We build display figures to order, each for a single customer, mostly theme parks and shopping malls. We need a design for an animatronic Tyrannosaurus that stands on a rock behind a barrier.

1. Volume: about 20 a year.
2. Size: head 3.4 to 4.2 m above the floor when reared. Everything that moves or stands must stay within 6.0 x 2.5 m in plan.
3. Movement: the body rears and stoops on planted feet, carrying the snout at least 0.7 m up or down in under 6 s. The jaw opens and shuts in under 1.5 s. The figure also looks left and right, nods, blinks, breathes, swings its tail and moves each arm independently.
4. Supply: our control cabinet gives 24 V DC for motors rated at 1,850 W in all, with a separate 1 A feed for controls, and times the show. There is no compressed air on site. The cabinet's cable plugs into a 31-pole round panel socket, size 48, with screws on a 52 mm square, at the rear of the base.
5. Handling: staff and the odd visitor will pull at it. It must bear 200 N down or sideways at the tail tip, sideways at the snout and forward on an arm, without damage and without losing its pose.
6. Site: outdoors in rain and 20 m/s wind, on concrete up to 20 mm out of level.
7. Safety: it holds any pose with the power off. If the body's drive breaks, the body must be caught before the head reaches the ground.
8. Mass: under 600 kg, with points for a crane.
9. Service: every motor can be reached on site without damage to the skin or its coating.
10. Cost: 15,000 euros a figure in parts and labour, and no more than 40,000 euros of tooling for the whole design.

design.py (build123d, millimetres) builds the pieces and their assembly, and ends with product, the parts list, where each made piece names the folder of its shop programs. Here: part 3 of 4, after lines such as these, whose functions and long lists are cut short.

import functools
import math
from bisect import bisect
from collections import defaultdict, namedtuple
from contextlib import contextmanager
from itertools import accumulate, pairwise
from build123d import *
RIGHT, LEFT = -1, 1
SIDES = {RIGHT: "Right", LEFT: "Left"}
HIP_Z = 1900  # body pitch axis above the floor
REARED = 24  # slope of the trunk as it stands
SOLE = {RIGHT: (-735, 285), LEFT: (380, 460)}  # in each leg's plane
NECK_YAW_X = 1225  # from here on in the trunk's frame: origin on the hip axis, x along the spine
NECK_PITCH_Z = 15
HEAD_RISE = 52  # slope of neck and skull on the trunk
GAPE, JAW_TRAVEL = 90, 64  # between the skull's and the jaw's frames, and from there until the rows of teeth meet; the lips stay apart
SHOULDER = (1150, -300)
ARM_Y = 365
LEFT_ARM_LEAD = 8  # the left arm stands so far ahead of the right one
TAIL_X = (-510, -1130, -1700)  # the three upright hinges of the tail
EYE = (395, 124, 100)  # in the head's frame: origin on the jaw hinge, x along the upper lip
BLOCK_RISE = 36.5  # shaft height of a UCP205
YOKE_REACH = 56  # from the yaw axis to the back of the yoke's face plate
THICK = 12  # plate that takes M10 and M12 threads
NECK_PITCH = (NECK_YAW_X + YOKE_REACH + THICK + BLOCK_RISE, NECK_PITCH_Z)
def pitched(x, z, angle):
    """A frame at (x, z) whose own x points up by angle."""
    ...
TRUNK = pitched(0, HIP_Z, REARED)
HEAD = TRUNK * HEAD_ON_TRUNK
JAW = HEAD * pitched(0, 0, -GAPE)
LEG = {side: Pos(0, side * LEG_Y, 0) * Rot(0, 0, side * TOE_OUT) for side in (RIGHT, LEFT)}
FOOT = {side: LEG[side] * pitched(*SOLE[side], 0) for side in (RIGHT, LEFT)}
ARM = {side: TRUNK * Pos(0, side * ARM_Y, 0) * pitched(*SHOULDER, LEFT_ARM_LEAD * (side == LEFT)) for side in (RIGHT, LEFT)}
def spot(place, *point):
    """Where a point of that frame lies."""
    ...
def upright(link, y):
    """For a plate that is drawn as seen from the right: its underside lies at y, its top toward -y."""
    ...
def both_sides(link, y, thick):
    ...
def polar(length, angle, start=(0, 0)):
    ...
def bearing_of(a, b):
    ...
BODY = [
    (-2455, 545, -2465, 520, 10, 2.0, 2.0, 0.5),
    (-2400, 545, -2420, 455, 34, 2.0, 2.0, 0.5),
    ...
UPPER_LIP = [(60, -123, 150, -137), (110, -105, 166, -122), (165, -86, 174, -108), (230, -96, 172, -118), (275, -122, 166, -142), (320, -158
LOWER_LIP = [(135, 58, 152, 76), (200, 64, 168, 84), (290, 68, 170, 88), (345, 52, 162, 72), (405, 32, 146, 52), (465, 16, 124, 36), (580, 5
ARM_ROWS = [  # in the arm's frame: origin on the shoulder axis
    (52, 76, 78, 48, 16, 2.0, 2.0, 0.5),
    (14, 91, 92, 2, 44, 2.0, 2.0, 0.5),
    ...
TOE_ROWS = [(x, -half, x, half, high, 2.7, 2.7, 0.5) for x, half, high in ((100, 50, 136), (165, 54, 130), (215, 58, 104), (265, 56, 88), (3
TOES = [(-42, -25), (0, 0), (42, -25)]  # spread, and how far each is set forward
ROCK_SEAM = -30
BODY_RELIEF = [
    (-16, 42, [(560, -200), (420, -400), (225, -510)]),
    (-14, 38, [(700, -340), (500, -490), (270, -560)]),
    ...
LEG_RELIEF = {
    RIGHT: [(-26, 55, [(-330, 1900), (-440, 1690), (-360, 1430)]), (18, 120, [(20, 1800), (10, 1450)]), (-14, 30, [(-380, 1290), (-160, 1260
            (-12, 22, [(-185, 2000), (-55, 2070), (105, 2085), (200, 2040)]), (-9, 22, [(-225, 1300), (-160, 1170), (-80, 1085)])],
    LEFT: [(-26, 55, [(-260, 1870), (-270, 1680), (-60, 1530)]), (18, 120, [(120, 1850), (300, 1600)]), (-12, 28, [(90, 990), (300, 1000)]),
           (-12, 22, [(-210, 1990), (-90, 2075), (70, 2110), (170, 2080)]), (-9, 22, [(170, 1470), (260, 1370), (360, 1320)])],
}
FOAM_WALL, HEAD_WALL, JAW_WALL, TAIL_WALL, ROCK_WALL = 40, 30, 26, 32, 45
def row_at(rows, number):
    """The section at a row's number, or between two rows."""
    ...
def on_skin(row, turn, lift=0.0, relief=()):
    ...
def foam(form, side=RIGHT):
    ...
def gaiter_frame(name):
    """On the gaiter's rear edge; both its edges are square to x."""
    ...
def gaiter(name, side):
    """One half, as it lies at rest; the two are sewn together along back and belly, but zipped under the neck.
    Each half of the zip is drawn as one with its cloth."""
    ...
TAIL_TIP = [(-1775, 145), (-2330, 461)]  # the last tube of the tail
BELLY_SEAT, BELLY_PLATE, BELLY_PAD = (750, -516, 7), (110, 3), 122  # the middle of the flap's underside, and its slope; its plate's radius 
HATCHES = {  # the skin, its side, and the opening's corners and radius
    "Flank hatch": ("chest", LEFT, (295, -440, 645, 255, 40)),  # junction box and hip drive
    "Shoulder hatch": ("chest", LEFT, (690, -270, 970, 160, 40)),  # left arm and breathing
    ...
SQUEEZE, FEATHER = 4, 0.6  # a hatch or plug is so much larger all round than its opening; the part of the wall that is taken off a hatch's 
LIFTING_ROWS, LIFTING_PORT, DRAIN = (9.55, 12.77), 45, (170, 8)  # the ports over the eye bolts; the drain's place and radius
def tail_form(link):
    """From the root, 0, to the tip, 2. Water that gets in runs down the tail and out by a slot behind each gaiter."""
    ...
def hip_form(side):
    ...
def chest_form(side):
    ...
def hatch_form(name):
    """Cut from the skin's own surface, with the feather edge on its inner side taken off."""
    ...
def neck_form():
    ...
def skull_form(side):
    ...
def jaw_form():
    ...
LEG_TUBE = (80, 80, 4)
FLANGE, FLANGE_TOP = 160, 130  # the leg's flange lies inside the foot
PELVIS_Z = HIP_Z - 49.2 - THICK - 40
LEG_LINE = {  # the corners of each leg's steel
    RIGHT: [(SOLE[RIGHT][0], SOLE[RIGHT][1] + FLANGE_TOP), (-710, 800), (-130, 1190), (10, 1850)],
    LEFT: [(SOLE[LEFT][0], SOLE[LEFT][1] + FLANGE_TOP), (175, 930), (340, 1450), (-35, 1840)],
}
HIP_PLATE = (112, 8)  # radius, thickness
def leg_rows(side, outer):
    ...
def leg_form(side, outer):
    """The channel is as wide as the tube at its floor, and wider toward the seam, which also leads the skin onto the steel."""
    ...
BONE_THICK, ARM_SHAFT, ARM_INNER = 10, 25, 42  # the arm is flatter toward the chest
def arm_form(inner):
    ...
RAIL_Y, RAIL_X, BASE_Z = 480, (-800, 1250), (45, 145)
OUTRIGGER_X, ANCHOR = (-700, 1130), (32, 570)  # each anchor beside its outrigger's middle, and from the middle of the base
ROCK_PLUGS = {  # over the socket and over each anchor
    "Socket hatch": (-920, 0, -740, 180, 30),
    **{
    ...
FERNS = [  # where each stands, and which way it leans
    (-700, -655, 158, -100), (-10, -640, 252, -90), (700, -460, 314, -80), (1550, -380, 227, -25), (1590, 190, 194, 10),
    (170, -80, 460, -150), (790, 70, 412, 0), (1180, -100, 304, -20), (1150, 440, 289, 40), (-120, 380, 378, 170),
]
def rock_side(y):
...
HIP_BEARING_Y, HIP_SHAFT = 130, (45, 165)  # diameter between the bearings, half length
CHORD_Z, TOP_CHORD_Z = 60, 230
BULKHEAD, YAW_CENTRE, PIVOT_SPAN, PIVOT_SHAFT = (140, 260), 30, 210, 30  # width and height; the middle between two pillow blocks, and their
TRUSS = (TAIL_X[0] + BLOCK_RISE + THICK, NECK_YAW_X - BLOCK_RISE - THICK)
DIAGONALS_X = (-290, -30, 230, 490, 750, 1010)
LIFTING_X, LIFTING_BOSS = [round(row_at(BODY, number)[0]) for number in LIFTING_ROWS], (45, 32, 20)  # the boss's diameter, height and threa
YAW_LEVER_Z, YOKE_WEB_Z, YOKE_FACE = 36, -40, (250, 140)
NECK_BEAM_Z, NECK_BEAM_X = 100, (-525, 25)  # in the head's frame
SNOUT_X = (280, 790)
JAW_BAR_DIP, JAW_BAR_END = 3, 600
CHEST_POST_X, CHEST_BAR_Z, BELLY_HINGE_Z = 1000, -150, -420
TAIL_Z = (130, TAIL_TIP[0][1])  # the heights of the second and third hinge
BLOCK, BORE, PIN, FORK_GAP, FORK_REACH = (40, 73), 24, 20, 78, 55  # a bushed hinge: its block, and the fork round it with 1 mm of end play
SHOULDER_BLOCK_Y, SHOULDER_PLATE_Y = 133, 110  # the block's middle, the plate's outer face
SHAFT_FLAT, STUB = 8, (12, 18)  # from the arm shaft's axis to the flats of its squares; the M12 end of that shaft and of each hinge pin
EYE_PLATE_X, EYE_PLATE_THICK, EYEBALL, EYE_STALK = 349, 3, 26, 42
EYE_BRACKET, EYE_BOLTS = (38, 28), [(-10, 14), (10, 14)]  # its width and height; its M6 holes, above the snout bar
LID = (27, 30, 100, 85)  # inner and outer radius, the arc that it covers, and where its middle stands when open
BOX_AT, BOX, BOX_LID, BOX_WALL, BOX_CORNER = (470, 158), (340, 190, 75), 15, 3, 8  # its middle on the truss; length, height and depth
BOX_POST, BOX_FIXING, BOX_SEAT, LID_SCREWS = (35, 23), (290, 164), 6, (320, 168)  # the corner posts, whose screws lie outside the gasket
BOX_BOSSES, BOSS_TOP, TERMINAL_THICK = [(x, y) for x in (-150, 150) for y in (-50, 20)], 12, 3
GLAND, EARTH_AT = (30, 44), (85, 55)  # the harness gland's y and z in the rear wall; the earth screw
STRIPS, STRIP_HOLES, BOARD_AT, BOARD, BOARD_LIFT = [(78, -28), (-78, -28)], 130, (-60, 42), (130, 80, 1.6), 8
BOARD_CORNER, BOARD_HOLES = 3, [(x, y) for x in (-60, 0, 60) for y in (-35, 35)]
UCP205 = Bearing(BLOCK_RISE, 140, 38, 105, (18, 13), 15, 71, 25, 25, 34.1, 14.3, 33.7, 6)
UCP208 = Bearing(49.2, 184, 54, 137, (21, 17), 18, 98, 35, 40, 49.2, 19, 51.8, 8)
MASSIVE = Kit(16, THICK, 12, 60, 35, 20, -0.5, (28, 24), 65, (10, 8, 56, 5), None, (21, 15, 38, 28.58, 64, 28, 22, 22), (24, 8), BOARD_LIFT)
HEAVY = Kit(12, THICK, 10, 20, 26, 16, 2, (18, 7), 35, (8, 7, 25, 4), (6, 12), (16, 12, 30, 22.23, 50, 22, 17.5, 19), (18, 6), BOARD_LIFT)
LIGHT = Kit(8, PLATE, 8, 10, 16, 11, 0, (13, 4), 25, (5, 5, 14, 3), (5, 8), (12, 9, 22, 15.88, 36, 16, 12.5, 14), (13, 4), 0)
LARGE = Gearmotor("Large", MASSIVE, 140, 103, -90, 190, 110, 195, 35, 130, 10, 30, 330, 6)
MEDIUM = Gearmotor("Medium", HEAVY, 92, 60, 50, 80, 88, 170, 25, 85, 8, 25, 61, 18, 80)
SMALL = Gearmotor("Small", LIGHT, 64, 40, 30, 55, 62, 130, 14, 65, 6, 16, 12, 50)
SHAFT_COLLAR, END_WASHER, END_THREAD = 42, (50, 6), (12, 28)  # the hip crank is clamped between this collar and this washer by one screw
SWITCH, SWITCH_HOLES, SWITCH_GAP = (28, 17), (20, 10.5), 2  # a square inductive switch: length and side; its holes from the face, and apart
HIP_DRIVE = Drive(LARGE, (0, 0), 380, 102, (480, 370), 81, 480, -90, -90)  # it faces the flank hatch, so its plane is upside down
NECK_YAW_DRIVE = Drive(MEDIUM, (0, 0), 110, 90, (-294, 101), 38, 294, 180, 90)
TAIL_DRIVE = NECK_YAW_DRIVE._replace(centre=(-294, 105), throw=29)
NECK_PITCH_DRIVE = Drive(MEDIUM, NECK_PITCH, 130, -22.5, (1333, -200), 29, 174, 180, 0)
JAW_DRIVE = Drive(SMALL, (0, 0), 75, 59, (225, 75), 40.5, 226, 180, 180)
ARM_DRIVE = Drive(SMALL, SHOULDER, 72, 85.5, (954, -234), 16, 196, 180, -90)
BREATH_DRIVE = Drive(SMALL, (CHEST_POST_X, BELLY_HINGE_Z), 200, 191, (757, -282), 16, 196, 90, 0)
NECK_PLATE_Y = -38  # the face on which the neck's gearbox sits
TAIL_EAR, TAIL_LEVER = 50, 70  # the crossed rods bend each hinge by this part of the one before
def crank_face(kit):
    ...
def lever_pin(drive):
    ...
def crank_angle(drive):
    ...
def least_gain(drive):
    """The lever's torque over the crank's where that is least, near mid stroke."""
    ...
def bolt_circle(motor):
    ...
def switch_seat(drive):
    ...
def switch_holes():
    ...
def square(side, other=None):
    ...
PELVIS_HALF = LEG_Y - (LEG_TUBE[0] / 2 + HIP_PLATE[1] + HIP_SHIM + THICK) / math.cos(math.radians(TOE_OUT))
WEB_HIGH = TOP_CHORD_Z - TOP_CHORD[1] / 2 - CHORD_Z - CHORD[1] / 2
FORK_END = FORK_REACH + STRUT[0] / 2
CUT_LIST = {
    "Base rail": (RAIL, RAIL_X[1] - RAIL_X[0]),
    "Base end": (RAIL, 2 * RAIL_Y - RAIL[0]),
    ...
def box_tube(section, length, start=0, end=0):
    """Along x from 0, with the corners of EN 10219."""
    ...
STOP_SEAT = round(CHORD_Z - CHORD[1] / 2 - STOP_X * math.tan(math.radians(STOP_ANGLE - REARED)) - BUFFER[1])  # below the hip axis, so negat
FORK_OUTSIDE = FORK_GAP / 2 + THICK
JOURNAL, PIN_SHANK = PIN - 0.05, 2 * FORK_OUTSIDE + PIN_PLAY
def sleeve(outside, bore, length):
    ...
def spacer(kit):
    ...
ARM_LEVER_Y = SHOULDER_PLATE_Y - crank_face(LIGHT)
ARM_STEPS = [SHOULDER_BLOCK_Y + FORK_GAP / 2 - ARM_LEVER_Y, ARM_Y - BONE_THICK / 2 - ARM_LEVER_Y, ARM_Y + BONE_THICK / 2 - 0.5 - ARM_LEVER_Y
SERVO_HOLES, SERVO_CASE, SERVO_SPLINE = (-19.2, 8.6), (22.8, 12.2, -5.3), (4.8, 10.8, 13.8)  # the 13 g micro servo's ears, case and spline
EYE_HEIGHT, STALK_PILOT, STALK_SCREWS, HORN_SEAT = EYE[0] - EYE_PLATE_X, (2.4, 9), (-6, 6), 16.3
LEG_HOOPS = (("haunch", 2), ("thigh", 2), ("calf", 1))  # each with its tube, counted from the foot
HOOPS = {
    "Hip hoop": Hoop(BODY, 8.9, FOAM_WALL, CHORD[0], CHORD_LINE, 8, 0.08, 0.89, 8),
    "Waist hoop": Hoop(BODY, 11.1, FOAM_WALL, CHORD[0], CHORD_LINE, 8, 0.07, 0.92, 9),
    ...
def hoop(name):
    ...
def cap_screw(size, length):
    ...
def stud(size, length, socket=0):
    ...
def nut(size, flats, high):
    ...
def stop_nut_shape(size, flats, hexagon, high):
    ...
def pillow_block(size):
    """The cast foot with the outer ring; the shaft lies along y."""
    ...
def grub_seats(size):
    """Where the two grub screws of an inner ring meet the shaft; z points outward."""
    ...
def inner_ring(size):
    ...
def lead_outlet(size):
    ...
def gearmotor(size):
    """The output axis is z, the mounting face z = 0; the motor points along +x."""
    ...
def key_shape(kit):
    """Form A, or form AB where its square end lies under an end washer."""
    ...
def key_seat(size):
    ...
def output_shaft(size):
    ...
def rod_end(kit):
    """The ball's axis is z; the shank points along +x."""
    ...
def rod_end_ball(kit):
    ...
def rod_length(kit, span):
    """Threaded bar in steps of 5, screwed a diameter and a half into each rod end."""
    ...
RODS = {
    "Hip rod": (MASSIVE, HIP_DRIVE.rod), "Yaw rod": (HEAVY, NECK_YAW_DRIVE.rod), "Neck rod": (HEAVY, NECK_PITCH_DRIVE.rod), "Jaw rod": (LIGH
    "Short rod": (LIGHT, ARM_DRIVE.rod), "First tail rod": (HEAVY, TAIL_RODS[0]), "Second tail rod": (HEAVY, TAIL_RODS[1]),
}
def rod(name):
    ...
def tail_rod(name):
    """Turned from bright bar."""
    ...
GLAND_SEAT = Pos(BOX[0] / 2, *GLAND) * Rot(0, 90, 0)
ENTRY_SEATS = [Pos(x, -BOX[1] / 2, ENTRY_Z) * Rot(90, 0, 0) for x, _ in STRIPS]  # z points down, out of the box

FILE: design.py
def make_washer_m14():
    return sleeve(28, 15, 2.5)


def make_screw_m14x55():
    return cap_screw(14, 55)


def make_stop_nut_m14():
    return stop_nut_shape(14, 21, 12.8, 17)


def make_large_gearmotor():
    return gearmotor(LARGE)


def make_large_output_shaft():
    return output_shaft(LARGE)


def make_screw_m8x25():
    return cap_screw(8, 25)


def make_key_10x8x56():
    return key_shape(MASSIVE)


def make_set_screw_m6():
    return stud(*HEAVY.set_screw, socket=3)


def make_spacer_m3():
    return sleeve(6, 3.2, BOARD_LIFT)


def make_screw_m3x30():
    return cap_screw(3, 30)


def make_spacer_m16():
    return spacer(MASSIVE)


def make_hip_rod():
    return rod("Hip rod")


def make_rod_end_m16():
    return rod_end(MASSIVE)


def make_rod_end_ball_m16():
    return rod_end_ball(MASSIVE)


def make_screw_m16x65():
    return cap_screw(16, 65)


def make_fork_tube():
    return box_tube(*CUT_LIST["Fork tube"])


def make_washer_m12():
    return sleeve(24, 13, 2.5)


def make_stop_nut_m12():
    return stop_nut_shape(12, 18, 10.8, 14.4)


def make_small_gearmotor():
    return gearmotor(SMALL)


def make_small_output_shaft():
    return output_shaft(SMALL)


def make_screw_m6x16():
    return cap_screw(6, 16)


def make_key_5x5x14():
    return key_shape(LIGHT)


def make_set_screw_m5():
    return stud(*LIGHT.set_screw, socket=2.5)


def make_screw_m3x20():
    return cap_screw(3, 20)


def make_spacer_m8():
    return spacer(LIGHT)


def make_short_rod():
    return rod("Short rod")


def make_lock_nut_m8():
    return nut(LIGHT.pin, *LIGHT.nut)


def make_rod_end_m8():
    return rod_end(LIGHT)


def make_rod_end_ball_m8():
    return rod_end_ball(LIGHT)


def make_gland_nut():
    return nut(37, 46, 7)


def make_washer_m4():
    return sleeve(9, 4.3, 0.8)


def make_screw_m4x5():
    return cap_screw(4, 5)


def make_screw_m4x12():
    return cap_screw(4, 12)


def make_screw_m5x12():
    return cap_screw(5, 12)


def make_screw_m5x25():
    return cap_screw(5, 25)


def make_screw_m3x6():
    return cap_screw(3, 6)


def make_screw_m3x14():
    return cap_screw(3, 14)


def make_ucp205_housing():
    return pillow_block(UCP205)


def make_ucp205_inner_ring():
    return inner_ring(UCP205)


def make_grub_screw_m6():
    return stud(UCP205.grub, UCP205.grub, socket=3)


def make_medium_gearmotor():
    return gearmotor(MEDIUM)


def make_medium_output_shaft():
    return output_shaft(MEDIUM)


def make_key_8x7x25():
    return key_shape(HEAVY)


def make_washer_m10():
    return sleeve(20, 10.5, 2)


def make_screw_m10x30():
    return cap_screw(10, 30)


def make_spacer_m12():
    return spacer(HEAVY)


def make_yaw_rod():
    return rod("Yaw rod")


def make_lock_nut_m12():
    return nut(HEAVY.pin, *HEAVY.nut)


def make_rod_end_m12():
    return rod_end(HEAVY)


def make_rod_end_ball_m12():
    return rod_end_ball(HEAVY)


def make_screw_m12x35():
    return cap_screw(12, 35)


def make_neck_beam():
    return box_tube(*CUT_LIST["Neck beam"])


def make_jaw_post():
    return box_tube(*CUT_LIST["Jaw post"])


def make_snout_bar():
    return box_tube(*CUT_LIST["Snout bar"])


def make_lower_neck_hoop():
    return hoop("Lower neck hoop")


def make_upper_neck_hoop():
    return hoop("Upper neck hoop")


def make_brow_hoop():
    return hoop("Brow hoop")


def make_snout_hoop():
    return hoop("Snout hoop")


def make_screw_m2x6():
    return cap_screw(2, 6)


def make_neck_rod():
    return rod("Neck rod")


def make_jaw_bar():
    return box_tube(*CUT_LIST["Jaw bar"])


def make_cheek_hoop():
    return hoop("Cheek hoop")


def make_chin_hoop():
    return hoop("Chin hoop")


def make_jaw_rod():
    return rod("Jaw rod")


def make_tail_post():
    return box_tube(*CUT_LIST["Tail post"])


def make_tail_root_tube():
    return box_tube(*CUT_LIST["Tail root tube"])


def make_first_tail_hoop():
    return hoop("First tail hoop")


def make_second_tail_hoop():
    return hoop("Second tail hoop")


def make_tail_middle_tube():
    return box_tube(*CUT_LIST["Tail middle tube"])


def make_third_tail_hoop():
    return hoop("Third tail hoop")


def make_fourth_tail_hoop():
    return hoop("Fourth tail hoop")


def make_tail_tip_tube():
    return box_tube(*CUT_LIST["Tail tip tube"])


def make_fifth_tail_hoop():
    return hoop("Fifth tail hoop")


def make_first_tail_rod():
    return tail_rod("First tail rod")


def make_second_tail_rod():
    return tail_rod("Second tail rod")


def make_right_tip_tail_skin():
    return foam(tail_form(2), RIGHT)


def make_left_tip_tail_skin():
    return foam(tail_form(2), LEFT)


def make_right_middle_tail_skin():
    return foam(tail_form(1), RIGHT)


def make_left_middle_tail_skin():
    return foam(tail_form(1), LEFT)


def make_right_root_tail_skin():
    return foam(tail_form(0), RIGHT)


def make_left_root_tail_skin():
    return foam(tail_form(0), LEFT)


def make_right_jaw_skin():
    return foam(jaw_form(), RIGHT)


def make_left_jaw_skin():
    return foam(jaw_form(), LEFT)


def make_mouth_floor():
    return foam(gum_form(LOWER_LIP, LOWER_TEETH, 1))


def make_tongue():
    return foam(tongue_form())


def make_right_neck_skin():
    return foam(neck_form(), RIGHT)


def make_left_neck_skin():
    return foam(neck_form(), LEFT)


def make_right_tip_tail_gaiter():
    return gaiter("tip tail", RIGHT)


def make_left_tip_tail_gaiter():
    return gaiter("tip tail", LEFT)


def make_right_middle_tail_gaiter():
    return gaiter("middle tail", RIGHT)


def make_left_middle_tail_gaiter():
    return gaiter("middle tail", LEFT)


def make_right_root_tail_gaiter():
    return gaiter("root tail", RIGHT)


def make_left_root_tail_gaiter():
    return gaiter("root tail", LEFT)


def make_right_neck_gaiter():
    return gaiter("neck", RIGHT)


def make_left_neck_gaiter():
    return gaiter("neck", LEFT)


def make_right_skull_skin():
    return foam(skull_form(RIGHT), RIGHT)


def make_left_skull_skin():
    return foam(skull_form(LEFT), LEFT)


def make_palate():
    return foam(gum_form(UPPER_LIP, UPPER_TEETH, -1))


def make_short_tooth():
    return horn(*TOOTH["Short tooth"], TOOTH_CURL, root=TOOTH_ROOT)


def make_tooth():
    return horn(*TOOTH["Tooth"], TOOTH_CURL, root=TOOTH_ROOT)


def make_long_tooth():
    return horn(*TOOTH["Long tooth"], TOOTH_CURL, root=TOOTH_ROOT)


def make_right_hip_skin():
    return foam(hip_form(RIGHT), RIGHT)


def make_left_hip_skin():
    return foam(hip_form(LEFT), LEFT)


def make_right_chest_skin():
    return foam(chest_form(RIGHT), RIGHT)


def make_left_chest_skin():
    return foam(chest_form(LEFT), LEFT)


def make_flank_hatch():
    return foam(hatch_form("Flank hatch"), LEFT)


def make_shoulder_hatch():
    return foam(hatch_form("Shoulder hatch"), LEFT)


def make_hip_hatch():
    return foam(hatch_form("Hip hatch"), LEFT)


def make_head_hatch():
    return foam(hatch_form("Head hatch"), LEFT)


def make_right_shoulder_hatch():
    return foam(hatch_form("Right shoulder hatch"), RIGHT)


def make_right_head_hatch():
    return foam(hatch_form("Right head hatch"), RIGHT)


def make_screw_m12x30():
    return cap_screw(12, 30)


def make_right_outer_leg_skin():
    return foam(leg_form(RIGHT, outer=True), RIGHT)


def make_wart():
    return knob(*WART)


def make_finger():
    return horn(*FINGER, slim=1)


def make_right_inner_arm_skin():
    return foam(arm_form(inner=True), LEFT)


def make_right_outer_arm_skin():
    return foam(arm_form(inner=False), RIGHT)


def make_left_outer_leg_skin():
    return foam(leg_form(LEFT, outer=True), LEFT)


def make_left_inner_arm_skin():
    return foam(arm_form(inner=True), RIGHT)


def make_left_outer_arm_skin():
    return foam(arm_form(inner=False), LEFT)


def make_scute():
    return knob(*SCUTE)


def make_socket_hatch():
    return foam(rock_plug_form("Socket hatch"), LEFT)


def make_near_rear_plug():
    return foam(rock_plug_form("Near rear plug"), RIGHT)


def make_near_front_plug():
    return foam(rock_plug_form("Near front plug"), RIGHT)


def make_far_rear_plug():
    return foam(rock_plug_form("Far rear plug"), LEFT)


def make_far_front_plug():
    return foam(rock_plug_form("Far front plug"), LEFT)


# ---------------------------------------------------------------- putting it together
# Every screw and lock nut goes in with medium thread locker, and each weldment is painted before its bushes, bearings and rubber
# parts are fitted; joins and order have no word for either
PLACES, BODIES, JOINS, JOINTS, LOOPS, SLINGS, DRIVES, LEADS, STEPS = defaultdict(list), defaultdict(list), [], [], [], [], [], {}, [[]]
UP, DOWN, AHEAD, BEHIND, TO_LEFT, TO_RIGHT = (0, 0, 1), (0, 0, -1), (1, 0, 0), (-1, 0, 0), (0, 1, 0), (0, -1, 0)
OVER, STANDING = Rot(180, 0, 0), Rot(0, -90, 0)  # turned over; a tube stood on its start


def at(place, *point):
    return [round(v, 3) for v in spot(place, *(point or (0, 0, 0)))]


def toward(place, way=UP):
    return [round(v, 5) for v in (spot(place, *way) - spot(place, 0, 0, 0)).normalized()]


def copy_of(name, body, place):
    PLACES[name].append(place)
    BODIES[body].append(f"{name}-{len(PLACES[name])}")
    return BODIES[body][-1]


def way_in(way, travel, then=()):
    """Straight from that way, or with further moves before it."""
    return {"path": [[round(travel * v, 3) for v in way], *then]} if then else {"from": way, "travel": travel}


def move(place, way, length):
    return [round(length * v, 3) for v in toward(place, way)]


def step(copies, way, travel, then=()):
    STEPS[-1].append({"put": copies, **(way_in(way, travel, then) if STEPS[-1] else {})})


def fit(name, body, place, way=UP, travel=150, **joins):
    """One copy, which comes from that way of its own frame and is joined as the keywords say."""
    copy = copy_of(name, body, place)
    JOINS.extend([copy, other, how] for how, others in joins.items() for other in others)
    step([copy], toward(place, way), travel)
    return copy


def fit_unit(parts, place, way=UP, travel=150, turn=0):
    """A bought unit: its fixed part, and its moving part turned about z."""
    copies = [copy_of(name, body, place * Rot(0, 0, angle)) for (name, body), angle in zip(parts, (0, turn))]
    step(copies, toward(place, way), travel)
    return copies


def screws(name, body, place, centres, z, washer=None, then=(), spare=0):
    """Screws whose heads bear at height z of that frame, each on its washer (name, thickness) if it has one."""
    if washer:
        step([copy_of(washer[0], body, place * Pos(x, y, z)) for x, y in centres], toward(place), 20, then)
    step([copy_of(name, body, place * Pos(x, y, z + (washer[1] if washer else 0))) for x, y in centres], toward(place), int(name.split("x")[-1]) + 1 + spare, then)


@contextmanager
def aside(name, way, travel, then=()):
    """What is fitted inside is built on the bench, and then brought in as one."""
    STEPS.append([])
    yield
    steps = STEPS.pop()
    STEPS[-1].append({"group": name, "steps": steps})
    STEPS[-1].append({"put": [f"@{name}"], **way_in(way, travel, then)})


def hinge(name, on, moves, place, way, limits=None):
    JOINTS.append({"name": name, "type": "hinge", "on": on, "moves": moves, "at": at(place), "axis": toward(place, way), **({"range": limits} if limits else {})})


def pillow_blocks(name, seats, on, turns):
    """Both blocks of one shaft, slid on up to its shoulders and set with their grub screws."""
    size = {"UCP205": UCP205, "UCP208": UCP208}[name]
    for seat in seats:
        fit_unit([(f"{name} housing", on), (f"{name} inner ring", turns)], seat, TO_RIGHT, 70)
        for grub in grub_seats(size):
            fit(f"Grub screw M{size.grub}", turns, seat * grub * Pos(0, 0, size.grub), UP, 30)


def block_seats(axis, bearing, span):
    """Round a shaft along y of that frame, their feet toward -z, their grub screws outward."""
    return [axis * Rot(0, 0, turn) * Pos(0, -span / 2, -bearing.rise) for turn in (0, 180)]


def bolt_blocks(seats, body):
    for seat in seats:
        for end in (-1, 1):
            screws("Screw M10x30", body, seat, [(end * UCP205.bolts / 2, 0)], UCP205.foot, ("Washer M10", 2), [move(seat, (end, 0, 0), 150)])


def bushes(block, body):
    place = PLACES["Hinge block"][int(block.split("-")[-1]) - 1]
    for end in (place, place * OVER):
        fit("Bush", body, end * Pos(0, 0, BLOCK[1] / 2), UP, 30, press=[block])


def fork(place, body, lugs=("Hinge lug", "Hinge lug"), over=False, along=0):
    """Two lugs on a short tube, the pin's axis along z of that frame; the first lug is the upper one."""
    tube = fit("Fork tube", body, place * Rot(0, 0, along) * Pos(FORK_REACH, 0, -FORK_GAP / 2) * STANDING)
    upper = fit(lugs[0], body, place * Pos(0, 0, FORK_GAP / 2), UP, weld=[tube])
    return tube, upper, fit(lugs[1], body, place * Pos(0, 0, -FORK_OUTSIDE), DOWN, weld=[tube])


def hinge_pin(place, body):
    fit("Hinge pin", body, place, UP, 130)
    stop_nut(place * OVER * Pos(0, 0, PIN_SHANK - FORK_OUTSIDE), body)


def stop_nut(place, body):
    fit("Washer M12", body, place, UP, 25)
    fit("Stop nut M12", body, place * Pos(0, 0, 2.5), UP, 25)


def hoops(names, link, body, tubes, sides=(RIGHT, LEFT)):
    """Each hoop on each side of its link; gives the copies by side."""
    copies = defaultdict(list)
    for name in names:
        row = row_at(HOOPS[name].rows, HOOPS[name].number)
        for side in sides:
            copies[side].append(fit(name, body, link * pitched(*row[:2], bearing_of(row[:2], row[2:4])) * Rot(180 * (side == LEFT), 0, 0), TO_RIGHT, 300, weld=tubes))
    return copies


def link_rod(name, bar, face, ends, bodies, then=(), screws_then=()):
    """A bar between two rod ends, on spacers over the face that its two pins are screwed into."""
    kit, span = RODS[bar]
    size, (width, _, _, _, reach, _, _, _) = f"M{kit.pin}", kit.rod_end
    line = face * Pos(*ends[0], kit.spacer[1] + width / 2) * Rot(0, 0, bearing_of(*ends))
    eyes = [line, line * Pos(span, 0, 0) * Rot(0, 0, 180)]
    for end, body in zip(ends, bodies):
        fit(f"Spacer {size}", body, face * Pos(*end), UP, 15)
    with aside(f"{name} rod", toward(face), 5 if then else 40, then):
        fit(bar, f"{name} rod", line * Pos((span + rod_length(kit, span)) / 2, 0, 0) * Rot(0, 90, 0))
        for eye, body in zip(eyes, bodies):
            fit(f"Lock nut {size}", f"{name} rod", eye * Pos(reach, 0, 0) * Rot(0, 90, 0) * Rot(0, 0, 90), DOWN, 40)
            fit_unit([(f"Rod end {size}", f"{name} rod"), (f"Rod end ball {size}", body)], eye, BEHIND, 40)
    for end, body in zip(ends, bodies):
        screws(f"Screw {size}x{kit.screw}", body, face, [end], kit.spacer[1] + width, then=screws_then, spare=0 if kit is LIGHT else 2)
    hinge(f"{name} rod", bodies[0], f"{name} rod", eyes[0], UP)  # both ends are balls, but work in one plane
    LOOPS.append({"between": [f"{name} rod", bodies[1]], "at": at(eyes[1]), "axis": toward(face)})

def motor_and_crank(name, drive, seat, on, crank_name, then=()):
    """The gearmotor behind its plate, with its keyed crank and its home switch; screws that lie deep in the frame come by the moves in then."""
    motor, kit, body = drive.motor, drive.motor.kit, f"{name} crank"
    centre = seat * Pos(*drive.centre)
    case, shaft = centre * Rot(0, 0, drive.heading), centre * Rot(0, 0, crank_angle(drive))
    parts = fit_unit([(f"{motor.name} gearmotor", on), (f"{motor.name} output shaft", body)], case, DOWN, 150, crank_angle(drive) - drive.heading)
    screws(f"Screw M{motor.screw}x{motor.screw_length}", on, case, bolt_circle(motor), kit.plate, then=then)
    fit("Key {}x{}x{}".format(*kit.key), body, shaft * key_seat(motor), UP, 12)
    fit(crank_name, body, shaft * Pos(0, 0, kit.plate + kit.gap), UP, max(kit.crank + 5, 30))
    if kit.set_screw:
        size, length = kit.set_screw
        place = shaft * Pos(0, motor.shaft / 2 - 0.01 + length, crank_face(kit) - kit.crank / 2) * Rot(-90, 0, 0)
        step([copy_of(f"Set screw M{size}", body, place)], toward(place), 20, then)
    else:
        screws("Screw M12x30", body, shaft, [(0, 0)], crank_face(kit), ("End washer", END_WASHER[1]))
    switch = seat * switch_seat(drive) * Pos(0, 0, kit.plate + kit.lift)
    if kit.lift:
        step([copy_of("Spacer M3", on, switch * Pos(x, y, -kit.lift)) for x, y in switch_holes()], toward(switch), 20)
    fit("Home switch", on, switch, UP, 30)
    screws("Screw M3x30" if kit.lift else "Screw M3x20", on, switch, switch_holes(), SWITCH[1] - 3, spare=3)
    hinge(body, on, body, centre, UP)
    LEADS[name] = (on, case * lead_outlet(motor), switch * Pos(SWITCH[0], 0, SWITCH[1] / 2))
    gain = least_gain(drive)
    rated, peak = (round(0.97 * torque * gain) for torque in (motor.torque, motor.slips or 1.6 * motor.torque))  # the rest is lost in the rod ends
    DRIVES.append({"joint": name, "by": parts, "rated": rated, "peak": peak, "speed": round(6 * motor.rpm / gain)})


def drive_rod(name, drive, seat, bar, moves, *ways):
    ends = [polar(drive.throw, crank_angle(drive), drive.centre), lever_pin(drive)]
    link_rod(name, bar, seat * Pos(0, 0, crank_face(drive.motor.kit)), ends, [f"{name} crank", moves], *ways)


def skins(part, body, link, frames):
    """The two halves of a link's skin, glued on its hoops and to each other."""
    right = fit(f"Right {part} skin", body, link, TO_RIGHT, 450, glue=frames[RIGHT])
    return {RIGHT: right, LEFT: fit(f"Left {part} skin", body, link, TO_LEFT, 450, glue=[*frames[LEFT], right])}


def build_base():
    middle, inside = sum(BASE_Z) / 2, RAIL_Y - RAIL[0] / 2
    crosswise = lambda x: Pos(x, -inside, middle) * Rot(0, 0, 90)
    rails = {RIGHT: fit("Base rail", "base", Pos(RAIL_X[0], -RAIL_Y, middle))}
    bearers = {side: fit("Base bearer", "base", crosswise(spot(FOOT[side], 0, 0, 0).X), weld=[rails[RIGHT]]) for side in SIDES}
    end = fit("Base end", "base", crosswise(RAIL_X[1] - RAIL[0]), weld=[rails[RIGHT]])
    rails[LEFT] = fit("Base rail", "base", Pos(RAIL_X[0], RAIL_Y, middle), TO_LEFT, weld=[*bearers.values(), end])
    feet, posts, seats = [], {}, {}
    for side, name in SIDES.items():
        posts[side] = fit(f"{name} pedestal", "base", FOOT[side] * Pos(0, 0, BASE_Z[1] - SOLE[side][1]) * STANDING, AHEAD, weld=[bearers[side]])
        seats[side] = fit("Pedestal plate", "base", FOOT[side] * Pos(0, 0, FLANGE_TOP - THICK - SEAT_PLATE), weld=[posts[side]])
        for x in OUTRIGGER_X:
            place = Pos(x, side * (RAIL_Y + RAIL[0] / 2), BASE_Z[0] + 2 * RAIL[2]) * Rot(0, 0, 180 * (side == RIGHT))
            fit("Outrigger", "base", place, TO_LEFT, weld=[rails[side]])
            feet.append(place * Pos(-OUTRIGGER[0] / 4, OUTRIGGER[2], 0))
    fit("Socket plate", "base", SOCKET * Pos(0, 0, -SOCKET_PLATE[2]), BEHIND, weld=[bearers[RIGHT]])
    for foot in feet:
        with aside(f"foot {feet.index(foot) + 1}", DOWN, 80):
            fit("Levelling foot", "base", foot * Pos(0, 0, -spot(foot, 0, 0, 0).Z))
            fit("Lock nut M16", "base", foot * Pos(0, 0, -8), UP, 90)
    fit("Grommet", "base", FOOT[RIGHT] * Pos(-LEG_TUBE[1] / 2, 0, BASE_Z[1] + CABLE_ENTRY - SOLE[RIGHT][1]) * STANDING, UP, 20, press=[posts[RIGHT]])
    fit("Cable sleeve", "base", FOOT[RIGHT] * Pos(0, 0, FLANGE_TOP - THICK - SEAT_PLATE - 5), UP, 60, press=[seats[RIGHT]])
    fit("Socket", "base", SOCKET, UP, 40)
    screws("Screw M4x8", "base", SOCKET, square(SOCKET_HOLES), 4, then=[move(SOCKET, UP, 60)])
    return rails


def build_leg(side):
    """Gives its tubes and its hoops. The tubes are tacked while flange, pelvis and shims are bolted up, so that the loop closes as welded;
    the screws of both feet are tightened while the bare pelvis is screwed fast in the saddles, before the inner skins cover them."""
    name, line, tubes = SIDES[side], LEG_LINE[side], []
    with aside(f"{name.lower()} leg", UP, 200):
        last = fit("Leg flange", "base", FOOT[side] * Pos(0, 0, FLANGE_TOP - THICK))
        for part, (a, b) in zip(("shank", "calf", "thigh"), pairwise(line)):
            last = fit(f"{name} {part} tube", "base", LEG[side] * pitched(*a, bearing_of(a, b)), AHEAD, weld=[last])
            tubes.append(last)
        cheek = fit("Hip plate", "base", hip_face(side), DOWN, weld=[last])
        fit("Hip saddle", "base", hip_face(side, -90) * Pos(0, 0, -THICK), DOWN, weld=[cheek])
        bars = [hoops([f"{name} {part} hoop"], LEG[side], "base", [tubes[k]], [side])[side][0] for part, k in LEG_HOOPS]
        if side == RIGHT:
            fit("Tube insert", "base", LEG[side] * pitched(*line[-1], bearing_of(*line[-2:]) - 90), UP, 30, press=[last])
    screws("Screw M16x35", "base", FOOT[side], square(FLANGE_HOLES), FLANGE_TOP, ("Washer M16", 3))
    fit("Hip shim", "base", hip_face(side) * Pos(0, 0, -HIP_SHIM), DOWN, 30)
    return tubes, bars


def hip_face(side, way=None):
    """Where the pelvis is bolted to a thigh: z points outward, x that way or along the thigh."""
    return LEG[side] * pitched(0, PELVIS_Z, way or bearing_of(*LEG_LINE[side][-2:])) * Rot(-90 * side, 0, 0) * Pos(0, 0, -LEG_TUBE[0] / 2 - HIP_PLATE[1])


SOCKET = Pos(spot(FOOT[RIGHT], 0, 0, 0).X - BEARER[0] / 2 - SOCKET_PLATE[0] / 2, SOCKET_AT, sum(BASE_Z) / 2) * Rot(-90, 0, 0)
NECK_YAW, TAIL_ROOT = TRUNK * Pos(NECK_YAW_X, 0, 0), TRUNK * Pos(TAIL_X[0], 0, 0) * Rot(0, 0, 180)  # x points away from the trunk
NECK_AXIS = TRUNK * pitched(*NECK_PITCH, 0)
YAW_SEAT = Pos(0, 0, YAW_LEVER_Z + crank_face(HEAVY)) * OVER
HIP_SEAT, BREATH_SEAT, JAW_SEAT = upright(TRUNK, CHORD[0] / 2) * OVER, upright(TRUNK, -BEAM[0] / 2), upright(HEAD, -BEAM[0] / 2)
NECK_SEAT = upright(TRUNK, NECK_PLATE_Y)
JUNCTION = upright(TRUNK, CHORD[0] / 2) * Pos(*BOX_AT) * Rot(0, 180, 0)
BELLY_HINGE = upright(TRUNK, 0) * Pos(*BREATH_DRIVE.pivot)
JAW_HINGE = upright(JAW * pitched(0, 0, -JAW_BAR_DIP), 0)
TAIL_HINGES = [TRUNK * Pos(x, 0, z) * Rot(0, 0, 180) for x, z in zip(TAIL_X[1:], TAIL_Z)]


def on_terminals(x, y):
    return JUNCTION * Pos(x, y, BOSS_TOP + TERMINAL_THICK)


def build_trunk():
    """The truss with all that is welded to it; gives the hoops."""
    body = "trunk"
    lower = fit("Lower chord", body, TRUNK * Pos(TRUSS[0], 0, CHORD_Z))
    web = [fit("Diagonal", body, TRUNK * Pos(x, 0, CHORD_Z + CHORD[1] / 2) * Rot(0, 0, 180 * (k % 2)) * pitched(-WEB_HIGH / 2, 0, 45), AHEAD, weld=[lower]) for k, x in enumerate(DIAGONALS_X)]
    upper = fit("Upper chord", body, TRUNK * Pos(TRUSS[0], 0, TOP_CHORD_Z), weld=web)
    chords = [lower, upper]
    _, rear = (fit("Bulkhead", body, end * Pos(-BLOCK_RISE - THICK, 0, YAW_CENTRE) * Rot(90, 90, 0), weld=chords) for end in (NECK_YAW, TAIL_ROOT))
    fit("Root ear", body, TRUNK * Pos(TAIL_X[0], 0, TAIL_Z[0] + FORK_GAP / 2), BEHIND, weld=[rear])
    gussets = [fit("Hip gusset", body, place, way, weld=chords) for place, way in zip(both_sides(TRUNK, CHORD[0] / 2, PLATE), (UP, DOWN))]
    fit("Hip shaft", body, upright(TRUNK, 0), UP, 300, weld=gussets)
    bosses = [TRUNK * Pos(x, 0, TOP_CHORD_Z + TOP_CHORD[1] / 2) for x in LIFTING_X]
    for place in bosses:
        fit("Lifting boss", body, place, weld=[upper])
    fit("Hip motor plate", body, HIP_SEAT, weld=[lower])
    fit("Neck yaw motor plate", body, NECK_YAW * YAW_SEAT, TO_LEFT, weld=[lower])
    fit("Tail motor plate", body, TAIL_ROOT * YAW_SEAT, TO_LEFT, weld=[lower])
    post = fit("Chest post", body, TRUNK * Pos(CHEST_POST_X, 0, BELLY_HINGE_Z + BLOCK[0] / 2) * STANDING, BEHIND, weld=[lower])
    blocks = [fit("Hinge block", body, BELLY_HINGE, TO_RIGHT, weld=[post])]
    fit("Breathing motor plate", body, BREATH_SEAT, weld=[post])
    bars = [hoops(names, TRUNK, body, chords) for names in (["Hip hoop"], ["Waist hoop", "Belly hoop", "Shoulder hoop"])]
    for side, place in zip(SIDES, both_sides(TRUNK, SHOULDER_PLATE_Y - LIGHT.plate, LIGHT.plate)):
        bar = fit("Chest bar", body, TRUNK * Pos(CHEST_POST_X, side * BEAM[0] / 2, CHEST_BAR_Z) * Rot(0, 0, side * 90), AHEAD, 350, weld=[post])
        cheek = fit("Shoulder plate", body, place, AHEAD, 300, weld=[bar])
        blocks.append(fit("Hinge block", body, upright(TRUNK, side * SHOULDER_BLOCK_Y) * Pos(*SHOULDER), (0, 0, -side), weld=[cheek]))
    for block in blocks:
        bushes(block, body)
    for place in bosses:
        fit("Eye bolt", body, place * Pos(0, 0, LIFTING_BOSS[1]), UP, 40)
    return bars


def build_pelvis():
    seats = block_seats(Pos(0, 0, HIP_Z), UCP208, 2 * HIP_BEARING_Y)
    pillow_blocks("UCP208", seats, "base", "trunk")
    with aside("pelvis", toward(TRUNK, DOWN), 600):
        tube = fit("Pelvis", "base", Pos(0, -PELVIS_HALF, PELVIS_Z) * Rot(0, 0, 90) * Rot(90, 0, 0))
        fit("Drop arm", "base", upright(Pos(0, 0, HIP_Z), CHORD[0] / 2 + crank_face(MASSIVE)), TO_RIGHT, weld=[tube])
        arm = fit("Stop arm", "base", upright(Pos(0, 0, HIP_Z), SEAT_PLATE / 2), UP, 350, weld=[tube])
        fit("Stop pad", "base", Pos(STOP_X, 0, HIP_Z + STOP_SEAT - THICK), weld=[arm])
        for side, seat in zip(SIDES, seats):
            fit("Bearing pad", "base", seat * Pos(0, 0, -THICK), weld=[tube])
            fit("Pelvis flange", "base", hip_face(side) * Pos(0, 0, -HIP_SHIM - THICK), weld=[tube])
        fit("Buffer", "base", Pos(STOP_X, 0, HIP_Z + STOP_SEAT), UP, 45)
    for seat in seats:
        bolts = [(-UCP208.bolts / 2, 0), (UCP208.bolts / 2, 0)]
        screws("Screw M14x55", "base", seat, bolts, UCP208.foot, ("Washer M14", 2.5))
        step([copy_of("Stop nut M14", "base", seat * Pos(x, y, -THICK) * OVER) for x, y in bolts], DOWN, 30)
    hinge("body pitch", "base", "trunk", TRUNK, TO_LEFT, [0, REARED])
    motor_and_crank("body pitch", HIP_DRIVE, HIP_SEAT, "trunk", "Hip crank")
    drive_rod("body pitch", HIP_DRIVE, HIP_SEAT, "Hip rod", "base", [move(TRUNK, UP, 150), move(TRUNK, BEHIND, 1000)])


def yaw_pivot(axis, body):
    """The upright shaft with its lever and its web; gives these two and the seats of its pillow blocks."""
    shaft = fit("Pivot shaft", body, axis * Pos(0, 0, YAW_CENTRE))
    lever = fit("Yaw lever", body, axis * Pos(0, 0, YAW_LEVER_Z), UP, weld=[shaft])
    web = fit("Yoke web", body, axis * Pos(0, 0, YOKE_WEB_Z), DOWN, weld=[shaft])
    return [lever, web], block_seats(axis * Pos(0, 0, YAW_CENTRE) * Rot(90, 90, 0), UCP205, PIVOT_SPAN)


def build_neck():
    """The yoke, the neck with the skull's frame, and the jaw; gives their hoops."""
    hinge("neck yaw", "trunk", "yoke", NECK_YAW, UP, [-20, 20])
    hinge("neck pitch", "yoke", "head", NECK_AXIS, TO_LEFT, [0, 25])
    hinge("jaw", "head", "jaw", JAW_HINGE, UP, [0, JAW_TRAVEL])
    with aside("yoke", toward(TRUNK, AHEAD), 400):
        arms, seats = yaw_pivot(NECK_YAW, "yoke")
        face = fit("Yoke face", "yoke", NECK_YAW * Pos(YOKE_REACH, 0, NECK_PITCH_Z) * Rot(90, 90, 0), weld=arms)
        fit("Neck motor plate", "yoke", NECK_SEAT, AHEAD, weld=[face])
        pillow_blocks("UCP205", seats, "trunk", "yoke")
        motor_and_crank("neck pitch", NECK_PITCH_DRIVE, NECK_SEAT, "yoke", "Short crank")
    bolt_blocks(seats, "trunk")
    motor_and_crank("neck yaw", NECK_YAW_DRIVE, NECK_YAW * YAW_SEAT, "trunk", "Long crank")
    drive_rod("neck yaw", NECK_YAW_DRIVE, NECK_YAW * YAW_SEAT, "Yaw rod", "yoke", [move(NECK_YAW, DOWN, 40), move(NECK_YAW, TO_RIGHT, 60), move(NECK_YAW, AHEAD, 500)], [move(NECK_YAW, TO_RIGHT, 400)])
    seats = block_seats(NECK_AXIS * Rot(0, 90, 0), UCP205, PIVOT_SPAN)
    with aside("neck", toward(TRUNK, AHEAD), 200):
        beam = fit("Neck beam", "head", HEAD * Pos(NECK_BEAM_X[0], 0, NECK_BEAM_Z))
        cheeks = [fit("Neck cheek", "head", place, way, weld=[beam]) for place, way in zip(both_sides(NECK_AXIS * pitched(0, 0, HEAD_RISE), BEAM[0] / 2, PLATE), (UP, DOWN))]
        shaft = fit("Pivot shaft", "head", upright(NECK_AXIS, 0), UP, 200, weld=cheeks)
        fit("Neck lever", "head", upright(NECK_AXIS * pitched(0, 0, NECK_PITCH_DRIVE.angle), NECK_PLATE_Y - crank_face(HEAVY) + THICK), UP, 90, weld=[shaft])
        post = fit("Jaw post", "head", HEAD * Pos(0, 0, BLOCK[0] / 2) * STANDING, BEHIND, weld=[beam])
        block = fit("Hinge block", "head", upright(HEAD, 0), TO_RIGHT, weld=[post])
        skull = fit("Skull plate", "head", JAW_SEAT, weld=[beam, post])
        snout = fit("Snout bar", "head", HEAD * Pos(SNOUT_X[0], 0, 0), TO_LEFT, weld=[skull])
        bracket = HEAD * Pos(EYE_PLATE_X, 0, SNOUT_TUBE[1] / 2) * Rot(90, 90, 0)
        fit("Eye bracket", "head", bracket, TO_LEFT, weld=[snout])
        neck_bars = hoops(["Lower neck hoop", "Upper neck hoop"], TRUNK, "head", [beam])
        skull_bars = hoops(["Brow hoop", "Snout hoop"], HEAD, "head", [snout])
        bushes(block, "head")
        pillow_blocks("UCP205", seats, "yoke", "head")
        with aside("eyes", toward(HEAD, BEHIND), 10, [move(HEAD, UP, 200)]):
            fit("Eye plate", "head", bracket * Pos(0, -SNOUT_TUBE[1] / 2, -EYE_PLATE_THICK))
            for side in SIDES:
                build_eye(side)
        screws("Screw M6x16", "head", bracket * Rot(0, 180, 0), EYE_BOLTS, EYE_PLATE_THICK, then=[move(HEAD, UP, 300)])
    bolt_blocks(seats, "yoke")
    drive_rod("neck pitch", NECK_PITCH_DRIVE, NECK_SEAT, "Neck rod", "head")
    with aside("jaw", toward(JAW, AHEAD), 150):
        tube, _, _ = fork(JAW_HINGE, "jaw", ("Jaw lever lug", "Hinge lug"))
        bar = fit("Jaw bar", "jaw", JAW_HINGE * Pos(FORK_END, 0, 0), AHEAD, weld=[tube])
        jaw_bars = hoops(["Cheek hoop", "Chin hoop"], JAW, "jaw", [bar])
    hinge_pin(JAW_HINGE, "jaw")
    motor_and_crank("jaw", JAW_DRIVE, JAW_SEAT, "head", "Jaw crank")
    drive_rod("jaw", JAW_DRIVE, JAW_SEAT, "Jaw rod", "jaw")
    return neck_bars, skull_bars, jaw_bars


def build_eye(side):
    name = f"{SIDES[side].lower()} eyelid"
    place = HEAD * Pos(EYE_PLATE_X, side * EYE[1], EYE[2]) * Rot(90 * side, 90, 0)  # z along the head, x outward
    servo = fit_unit([("Servo", "head"), ("Servo output", name)], place, UP, 40)
    screws("Screw M2x6", "head", place, [(x, 0) for x in SERVO_HOLES], 2.5)
    fit("Eyelid", name, place * Rot(0, 0, side * LID[3]), UP, 40, press=[servo[1]])
    screws("Screw M2x6", name, place, [(0, 0)], HORN_SEAT, spare=64)
    fit("Eyeball", "head", place, (0, -side, 0.2), 70)
    step([copy_of("Eye screw", "head", place * Pos(-EYE_STALK, y, -EYE_PLATE_THICK) * OVER) for y in STALK_SCREWS], toward(place, DOWN), 15)
    hinge(name, "head", name, place, (0, 0, -side), [0, 80])
    DRIVES.append({"joint": name, "by": servo, "rated": 0.06, "peak": 0.18, "speed": 400})
    LEADS[name] = ("head", place * Pos(SERVO_CASE[2] - SERVO_CASE[0] / 2, 0, -12) * Rot(0, 0, 180), None)


def build_tail():
    """Three links; gives each one's hoops, and the last one's tube."""
    first, second, third = "tail root", "tail middle", "tail tip"
    hinge("tail yaw", "trunk", first, TAIL_ROOT, UP, [-15, 15])
    hinge(second, first, second, TAIL_HINGES[0], UP)  # its rod holds it to 11 degrees each way, so no range is given
    hinge(third, second, third, TAIL_HINGES[1], UP)  # likewise to 8 degrees
    with aside(first, toward(TRUNK, BEHIND), 200):
        arms, seats = yaw_pivot(TAIL_ROOT, first)
        post = fit("Tail post", first, TAIL_ROOT * Pos(YOKE_REACH + TAIL_TUBE[1] / 2, 0, YOKE_WEB_Z - 5) * STANDING, DOWN, weld=arms)
        tube = fit("Tail root tube", first, TAIL_ROOT * Pos(YOKE_REACH + TAIL_TUBE[1], 0, TAIL_Z[0]), AHEAD, weld=[post])
        block = fit("Hinge block", first, TAIL_HINGES[0], AHEAD, weld=[tube])
        fit("Block ear", first, TRUNK * Pos(TAIL_X[1], 0, TAIL_Z[1] - FORK_OUTSIDE), TO_LEFT, weld=[block])
        bars = [hoops(["First tail hoop", "Second tail hoop"], TRUNK, first, [tube])]
        bushes(block, first)
        pillow_blocks("UCP205", seats, "trunk", first)
    bolt_blocks(seats, "trunk")
    motor_and_crank("tail yaw", TAIL_DRIVE, TAIL_ROOT * YAW_SEAT, "trunk", "Short crank")
    drive_rod("tail yaw", TAIL_DRIVE, TAIL_ROOT * YAW_SEAT, "Yaw rod", first, [move(TAIL_ROOT, DOWN, 40), move(TAIL_ROOT, AHEAD, 450)], [move(TAIL_ROOT, TO_RIGHT, 400)])
    with aside(second, toward(TRUNK, BEHIND), 100):
        post, _, _ = fork(TAIL_HINGES[0], second, ("Tail lever lug", "Hinge lug"))
        tube = fit("Tail middle tube", second, TAIL_HINGES[0] * Pos(FORK_END, 0, (TAIL_Z[1] - TAIL_Z[0]) / 2), AHEAD, weld=[post])
        block = fit("Hinge block", second, TAIL_HINGES[1], AHEAD, weld=[tube])
        bars.append(hoops(["Third tail hoop", "Fourth tail hoop"], TRUNK, second, [tube]))
        bushes(block, second)
    hinge_pin(TAIL_HINGES[0], second)
    with aside(third, toward(TRUNK, BEHIND), 100):
        post, _, _ = fork(TAIL_HINGES[1], third, ("Hinge lug", "Tail lever lug"))
        tube = fit("Tail tip tube", third, TAIL_HINGES[1] * pitched(FORK_END, 0, 180 - bearing_of(*TAIL_TIP)), AHEAD, weld=[post])
        bars.append({side: [*copies, tube] for side, copies in hoops(["Fifth tail hoop"], TRUNK, third, [tube]).items()})
    hinge_pin(TAIL_HINGES[1], third)
    link_rod(second, "First tail rod", TRUNK * Pos(0, 0, TAIL_Z[0] + FORK_OUTSIDE), [(TAIL_X[0], TAIL_EAR), (TAIL_X[1], -TAIL_LEVER)], ["trunk", second])
    link_rod(third, "Second tail rod", TRUNK * Pos(0, 0, TAIL_Z[1] - FORK_OUTSIDE) * OVER, [(TAIL_X[1], -TAIL_EAR), (TAIL_X[2], TAIL_LEVER)], [first, third])
    return bars


def build_chest():
    """The breathing flap and both shoulders; gives the flap's plate."""
    hinge("breathing", "trunk", "belly", BELLY_HINGE, UP, [0, 8])
    with aside("belly", toward(TRUNK, DOWN), 150):
        _, *lugs = fork(BELLY_HINGE, "belly", ("Belly lug", "Belly lug"), along=BREATH_DRIVE.angle)
        flap = fit("Belly plate", "belly", TRUNK * pitched(*BELLY_SEAT), DOWN, weld=lugs)
    hinge_pin(BELLY_HINGE, "belly")
    motor_and_crank("breathing", BREATH_DRIVE, BREATH_SEAT, "trunk", "Small crank")
    drive_rod("breathing", BREATH_DRIVE, BREATH_SEAT, "Short rod", "belly")
    for side in SIDES:
        name, lead = f"{SIDES[side].lower()} arm", LEFT_ARM_LEAD * (side == LEFT)
        seat = TRUNK * Pos(0, side * SHOULDER_PLATE_Y, 0) * Rot(90 * side, 0, 0)  # z points inward, so the right one's plane is upside down
        drive = ARM_DRIVE._replace(pivot=(SHOULDER[0], side * SHOULDER[1]), angle=side * (ARM_DRIVE.angle + lead), centre=(ARM_DRIVE.centre[0], side * ARM_DRIVE.centre[1]), switch=side * ARM_DRIVE.switch)
        hinge(name, "trunk", name, ARM[side], TO_RIGHT, [-8 - lead, 17 - lead])
        fit("Arm shaft", name, arm_shaft(side), UP, 110)
        fit("Arm lever", name, arm_shaft(side), DOWN, 25)
        fit("Set screw M5", name, arm_shaft(side) * Pos(-SHAFT_FLAT - LIGHT.set_screw[1], 0, LIGHT.crank / 2) * Rot(0, -90, 0), UP, 25)
        motor_and_crank(name, drive, seat, "trunk", "Small crank", [move(TRUNK, DOWN, 500)] * (side == RIGHT))
        drive_rod(name, drive, seat, "Short rod", name, [move(TRUNK, AHEAD, 500)], [move(TRUNK, DOWN, 30), move(seat, DOWN, 14), move(TRUNK, AHEAD, 500)])
    return flap


def build_junction_box():
    box = fit("Junction box", "trunk", JUNCTION, UP, 100)
    screws("Screw M5x12", "trunk", JUNCTION, square(*BOX_FIXING), BOX_SEAT, spare=BOX[2])
    for name, seat in zip(("Rear entry plate", "Front entry plate"), ENTRY_SEATS):
        fit(name, "trunk", JUNCTION * seat, UP, 15, press=[box])
    fit("Terminal plate", "trunk", JUNCTION * Pos(0, 0, BOSS_TOP), UP, 90)
    screws("Screw M4x12", "trunk", on_terminals(0, 0), BOX_BOSSES, 0)
    fit("Cable gland", "trunk", JUNCTION * GLAND_SEAT, UP, 20)
    fit("Gland nut", "trunk", JUNCTION * GLAND_SEAT * Pos(0, 0, -BOX_WALL) * OVER, UP, 12)
    screws("Screw M4x5", "trunk", on_terminals(*EARTH_AT), [(0, 0)], 0, ("Washer M4", 0.8))
    for x, z in STRIPS:
        fit("Terminal strip", "trunk", on_terminals(x, z), UP, 40)
        screws("Screw M3x6", "trunk", on_terminals(x, z), [(-STRIP_HOLES / 2, 0), (STRIP_HOLES / 2, 0)], 2.5)
    board = on_terminals(*BOARD_AT)
    step([copy_of("Spacer M3", "trunk", board * Pos(x, y)) for x, y in BOARD_HOLES], toward(board), 20)
    fit("Hub board", "trunk", board * Pos(0, 0, BOARD_LIFT), UP, 40)
    screws("Screw M3x14", "trunk", board, BOARD_HOLES, BOARD_LIFT + BOARD[2])
    fit("Junction box lid", "trunk", JUNCTION * Pos(0, 0, BOX[2] + BOX_LID) * OVER, DOWN, 40)
    screws("Screw M5x25", "trunk", JUNCTION, square(*LID_SCREWS), BOX[2] + BOX_LID)


def arm_shaft(side):
    return ARM[side] * pitched(0, 0, ARM_DRIVE.angle) * Pos(0, side * (ARM_LEVER_Y - ARM_Y), 0) * Rot(-90 * side, 0, 0)


def standing_on(link, point, normal, along):
    """A frame on the skin: z out of it, x as near to along as may be."""
    z = Vector(normal).normalized()
    return link * Plane(point, x_dir=Vector(along) - z * z.dot(Vector(along)), z_dir=z).location


def knobs(name, body, link, rows, relief, spots, halves, hatches=()):
    """Scutes or warts, each pressed a little into the skin at (row, turn)."""
    for side, half in halves.items():
        for number, turn in spots:
            here, ahead, beside = (Vector(x, -side * y, z) for x, y, z in (on_skin(row_at(rows, n), t, -KNOB_BED, relief) for n, t in ((number, turn), (number + 0.02, turn), (number, turn + 0.01))))
            normal = (ahead - here).cross(beside - here)
            bed = next((copy for where, (x0, z0, x1, z1, _), copy in hatches if where == side and x0 < here.X < x1 and z0 < here.Z < z1), half)
            fit(name, body, standing_on(link, here, normal * math.copysign(1, side * normal.Y) if abs(normal.normalized().Z) < 0.8 else normal * math.copysign(1, normal.Z), ahead - here), UP, 60, glue=[bed])


def set_teeth(body, link, stations, teeth, gum_copy, way):
    for kind, side, (x, y, z) in tooth_seats(stations, teeth):
        splay = 180 - side * (TOOTH_SPLAY if way < 0 else 20) - side * max(x - stations[-4][0], 0) * 0.5 * (way < 0)
        fit(kind, body, link * Pos(x, y, z) * Rot(0, 0, splay) * Rot(180 * (way < 0), 0, 0), UP, 30, glue=[gum_copy])


def gaiters(name, body, near, far):
    """Both halves, glued over the rims of two skins and sewn to each other; they are counted with the link that carries the joint."""
    place = TRUNK * gaiter_frame(name)
    right = fit(f"Right {name} gaiter", body, place, TO_RIGHT, 350, glue=[near[RIGHT], far[RIGHT]])
    return right, fit(f"Left {name} gaiter", body, place, TO_LEFT, 350, glue=[near[LEFT], far[LEFT]], sew=[right])


def dress_body(flap, trunk_bars, neck_bars, skull_bars, jaw_bars, tail_bars):
    """The foam first, then the cloth that bridges it."""
    halves = {}
    for part, body, bars in zip(("tip tail", "middle tail", "root tail"), ("tail tip", "tail middle", "tail root"), tail_bars[::-1]):
        halves[part] = (body, skins(part, body, TRUNK, bars))
    jaw = skins("jaw", "jaw", JAW, jaw_bars)
    floor = fit("Mouth floor", "jaw", JAW, UP, 100, glue=jaw.values())
    fit("Tongue", "jaw", JAW, UP, 80, glue=[floor])
    neck = skins("neck", "head", TRUNK, neck_bars)
    skull = skins("skull", "head", HEAD, {side: [*skull_bars[side], neck[side]] for side in SIDES})
    palate = fit("Palate", "head", HEAD, DOWN, 100, glue=skull.values())
    SLINGS.append([fit("Throat", "head", HEAD * THROAT, DOWN, 300, glue=[*skull.values(), *jaw.values()]), "head", "jaw"])
    set_teeth("head", HEAD, UPPER_LIP, UPPER_TEETH, palate, -1)
    set_teeth("jaw", JAW, LOWER_LIP, LOWER_TEETH, floor, 1)
    halves["hip"] = ("trunk", hip := skins("hip", "trunk", TRUNK, trunk_bars[0]))
    halves["chest"] = ("trunk", chest := skins("chest", "trunk", TRUNK, {side: [*trunk_bars[1][side], hip[side]] for side in SIDES}))
    halves["neck"] = ("head", neck)
    for name, fixed in (("tip tail", "middle tail"), ("middle tail", "root tail"), ("root tail", "hip"), ("neck", "chest")):
        (on, near), (moves, far) = halves[fixed], halves[name]
        SLINGS.extend([half, on, moves] for half in gaiters(name, on, near, far))
    pad = fit("Belly pad", "belly", TRUNK * pitched(*BELLY_SEAT) * OVER, UP, 100, glue=[flap])
    SLINGS.append([fit("Belly cloth", "belly", TRUNK, DOWN, 100, glue=[pad, *chest.values()]), "belly", "trunk"])
    seats = {"chest": ("trunk", TRUNK, chest), "hip": ("trunk", TRUNK, hip), "skull": ("head", HEAD, skull)}
    hatches = {name: fit(name, *seats[skin][:2], (0, side, 0), 150, press=[seats[skin][2][side]]) for name, (skin, side, _) in HATCHES.items()}
    return halves, [(side, box, hatches[name]) for name, (skin, side, box) in HATCHES.items() if skin == "chest"]


def dress_arm(side):
    name, place = f"{SIDES[side].lower()} arm", ARM[side]
    with aside(name, toward(place, (0, side, 0)), 60):
        bone = fit("Arm bone", name, upright(place, BONE_THICK / 2))
        inner = fit(f"{SIDES[side]} inner arm skin", name, place, (0, -side, 0), glue=[bone])
    stop_nut(arm_shaft(side) * Pos(0, 0, ARM_STEPS[1] + BONE_THICK), name)
    outer = fit(f"{SIDES[side]} outer arm skin", name, place, (0, side, 0), glue=[bone, inner])
    back, front = ARM_ROWS[-1][:2], ARM_ROWS[-1][2:4]
    hand = place * pitched((back[0] + front[0]) / 2, (back[1] + front[1]) / 2, bearing_of(back, front) + 180)
    for y in FINGERS:
        fit("Finger", name, hand * Pos(0, y, 0), UP, glue=[outer if y * side > 0 else inner])


def dress_base(rails):
    near = fit("Near rock half", "base", Pos(0, ROCK_SEAM, 0), UP, 650, glue=[rails[RIGHT]])
    rocks = {RIGHT: near, LEFT: fit("Far rock half", "base", Pos(0, ROCK_SEAM, 0), UP, 650, glue=[rails[LEFT], near])}
    feet = {side: fit("Foot", "base", FOOT[side], UP, 200, glue=[rocks[side]]) for side in SIDES}
    for side, foot in feet.items():
        for spread, ahead in TOES:
            fit("Claw", "base", FOOT[side] * Rot(0, 0, spread) * Pos(ahead + TOE_ROWS[-1][0], 0, CLAW[1] + 1) * Rot(0, 90, 0), UP, 60, glue=[foot])
    return rocks, feet

def put_together():
    rails = build_base()
    rocks, feet = dress_base(rails)
    legs = {side: build_leg(side) for side in SIDES}
    for side, name in SIDES.items():
        tubes, bars = legs[side]
        legs[side] = (fit(f"{name} inner leg skin", "base", LEG[side], (0, -side, 0), 200, glue=[*tubes, feet[side]]), tubes, bars)
    with aside("body", UP, 1200):
        trunk_bars = build_trunk()
        build_pelvis()
        flap = build_chest()
        build_junction_box()
        frames = (trunk_bars, *build_neck(), build_tail())
        halves, hatches = dress_body(flap, *frames)
    for side, name in SIDES.items():
        inner, tubes, bars = legs[side]
        screws("Screw M12x30", "base", hip_face(side), square(*HIP_BOLTS), HIP_PLATE[1], ("Washer M12", 2.5))
        outer = fit(f"{name} outer leg skin", "base", LEG[side], (0, side, 0), 300, glue=[*bars, inner, feet[side]])
        knobs("Wart", "base", LEG[side], leg_rows(side, True), LEG_RELIEF[side], THIGH_WARTS, {side: outer})
        x, z = DEWCLAW[side]
        fit("Finger", "base", LEG[side] * Pos(x, -side * 112, z + 20) * Rot(0, 180, 0), (0, -side, 0), 60, glue=[inner])
        dress_arm(side)
    for part, spots in SCUTES.items():
        knobs("Scute", halves[part][0], TRUNK, BODY, BODY_RELIEF, spots, halves[part][1])
    for part, spots in WARTS.items():
        knobs("Wart", halves[part][0], TRUNK, BODY, BODY_RELIEF, spots, halves[part][1], hatches)
    for number, part in zip(LIFTING_ROWS, ("hip", "chest")):
        x, z = row_at(BODY, number)[:2]
        fit("Back plug", "trunk", TRUNK * Pos(x, 0, z - FOAM_WALL + SQUEEZE / 2), UP, 60, press=halves[part][1].values())
    for name, box in ROCK_PLUGS.items():
        fit(name, "base", Pos(0, ROCK_SEAM, 0), UP, 150, press=[rocks[rock_side(box[1])]])
    for x, y, z, lean in FERNS:
        fit("Fern", "base", Pos(x, y, z) * Rot(0, 0, lean), UP, 60, press=[rocks[rock_side(y)]])
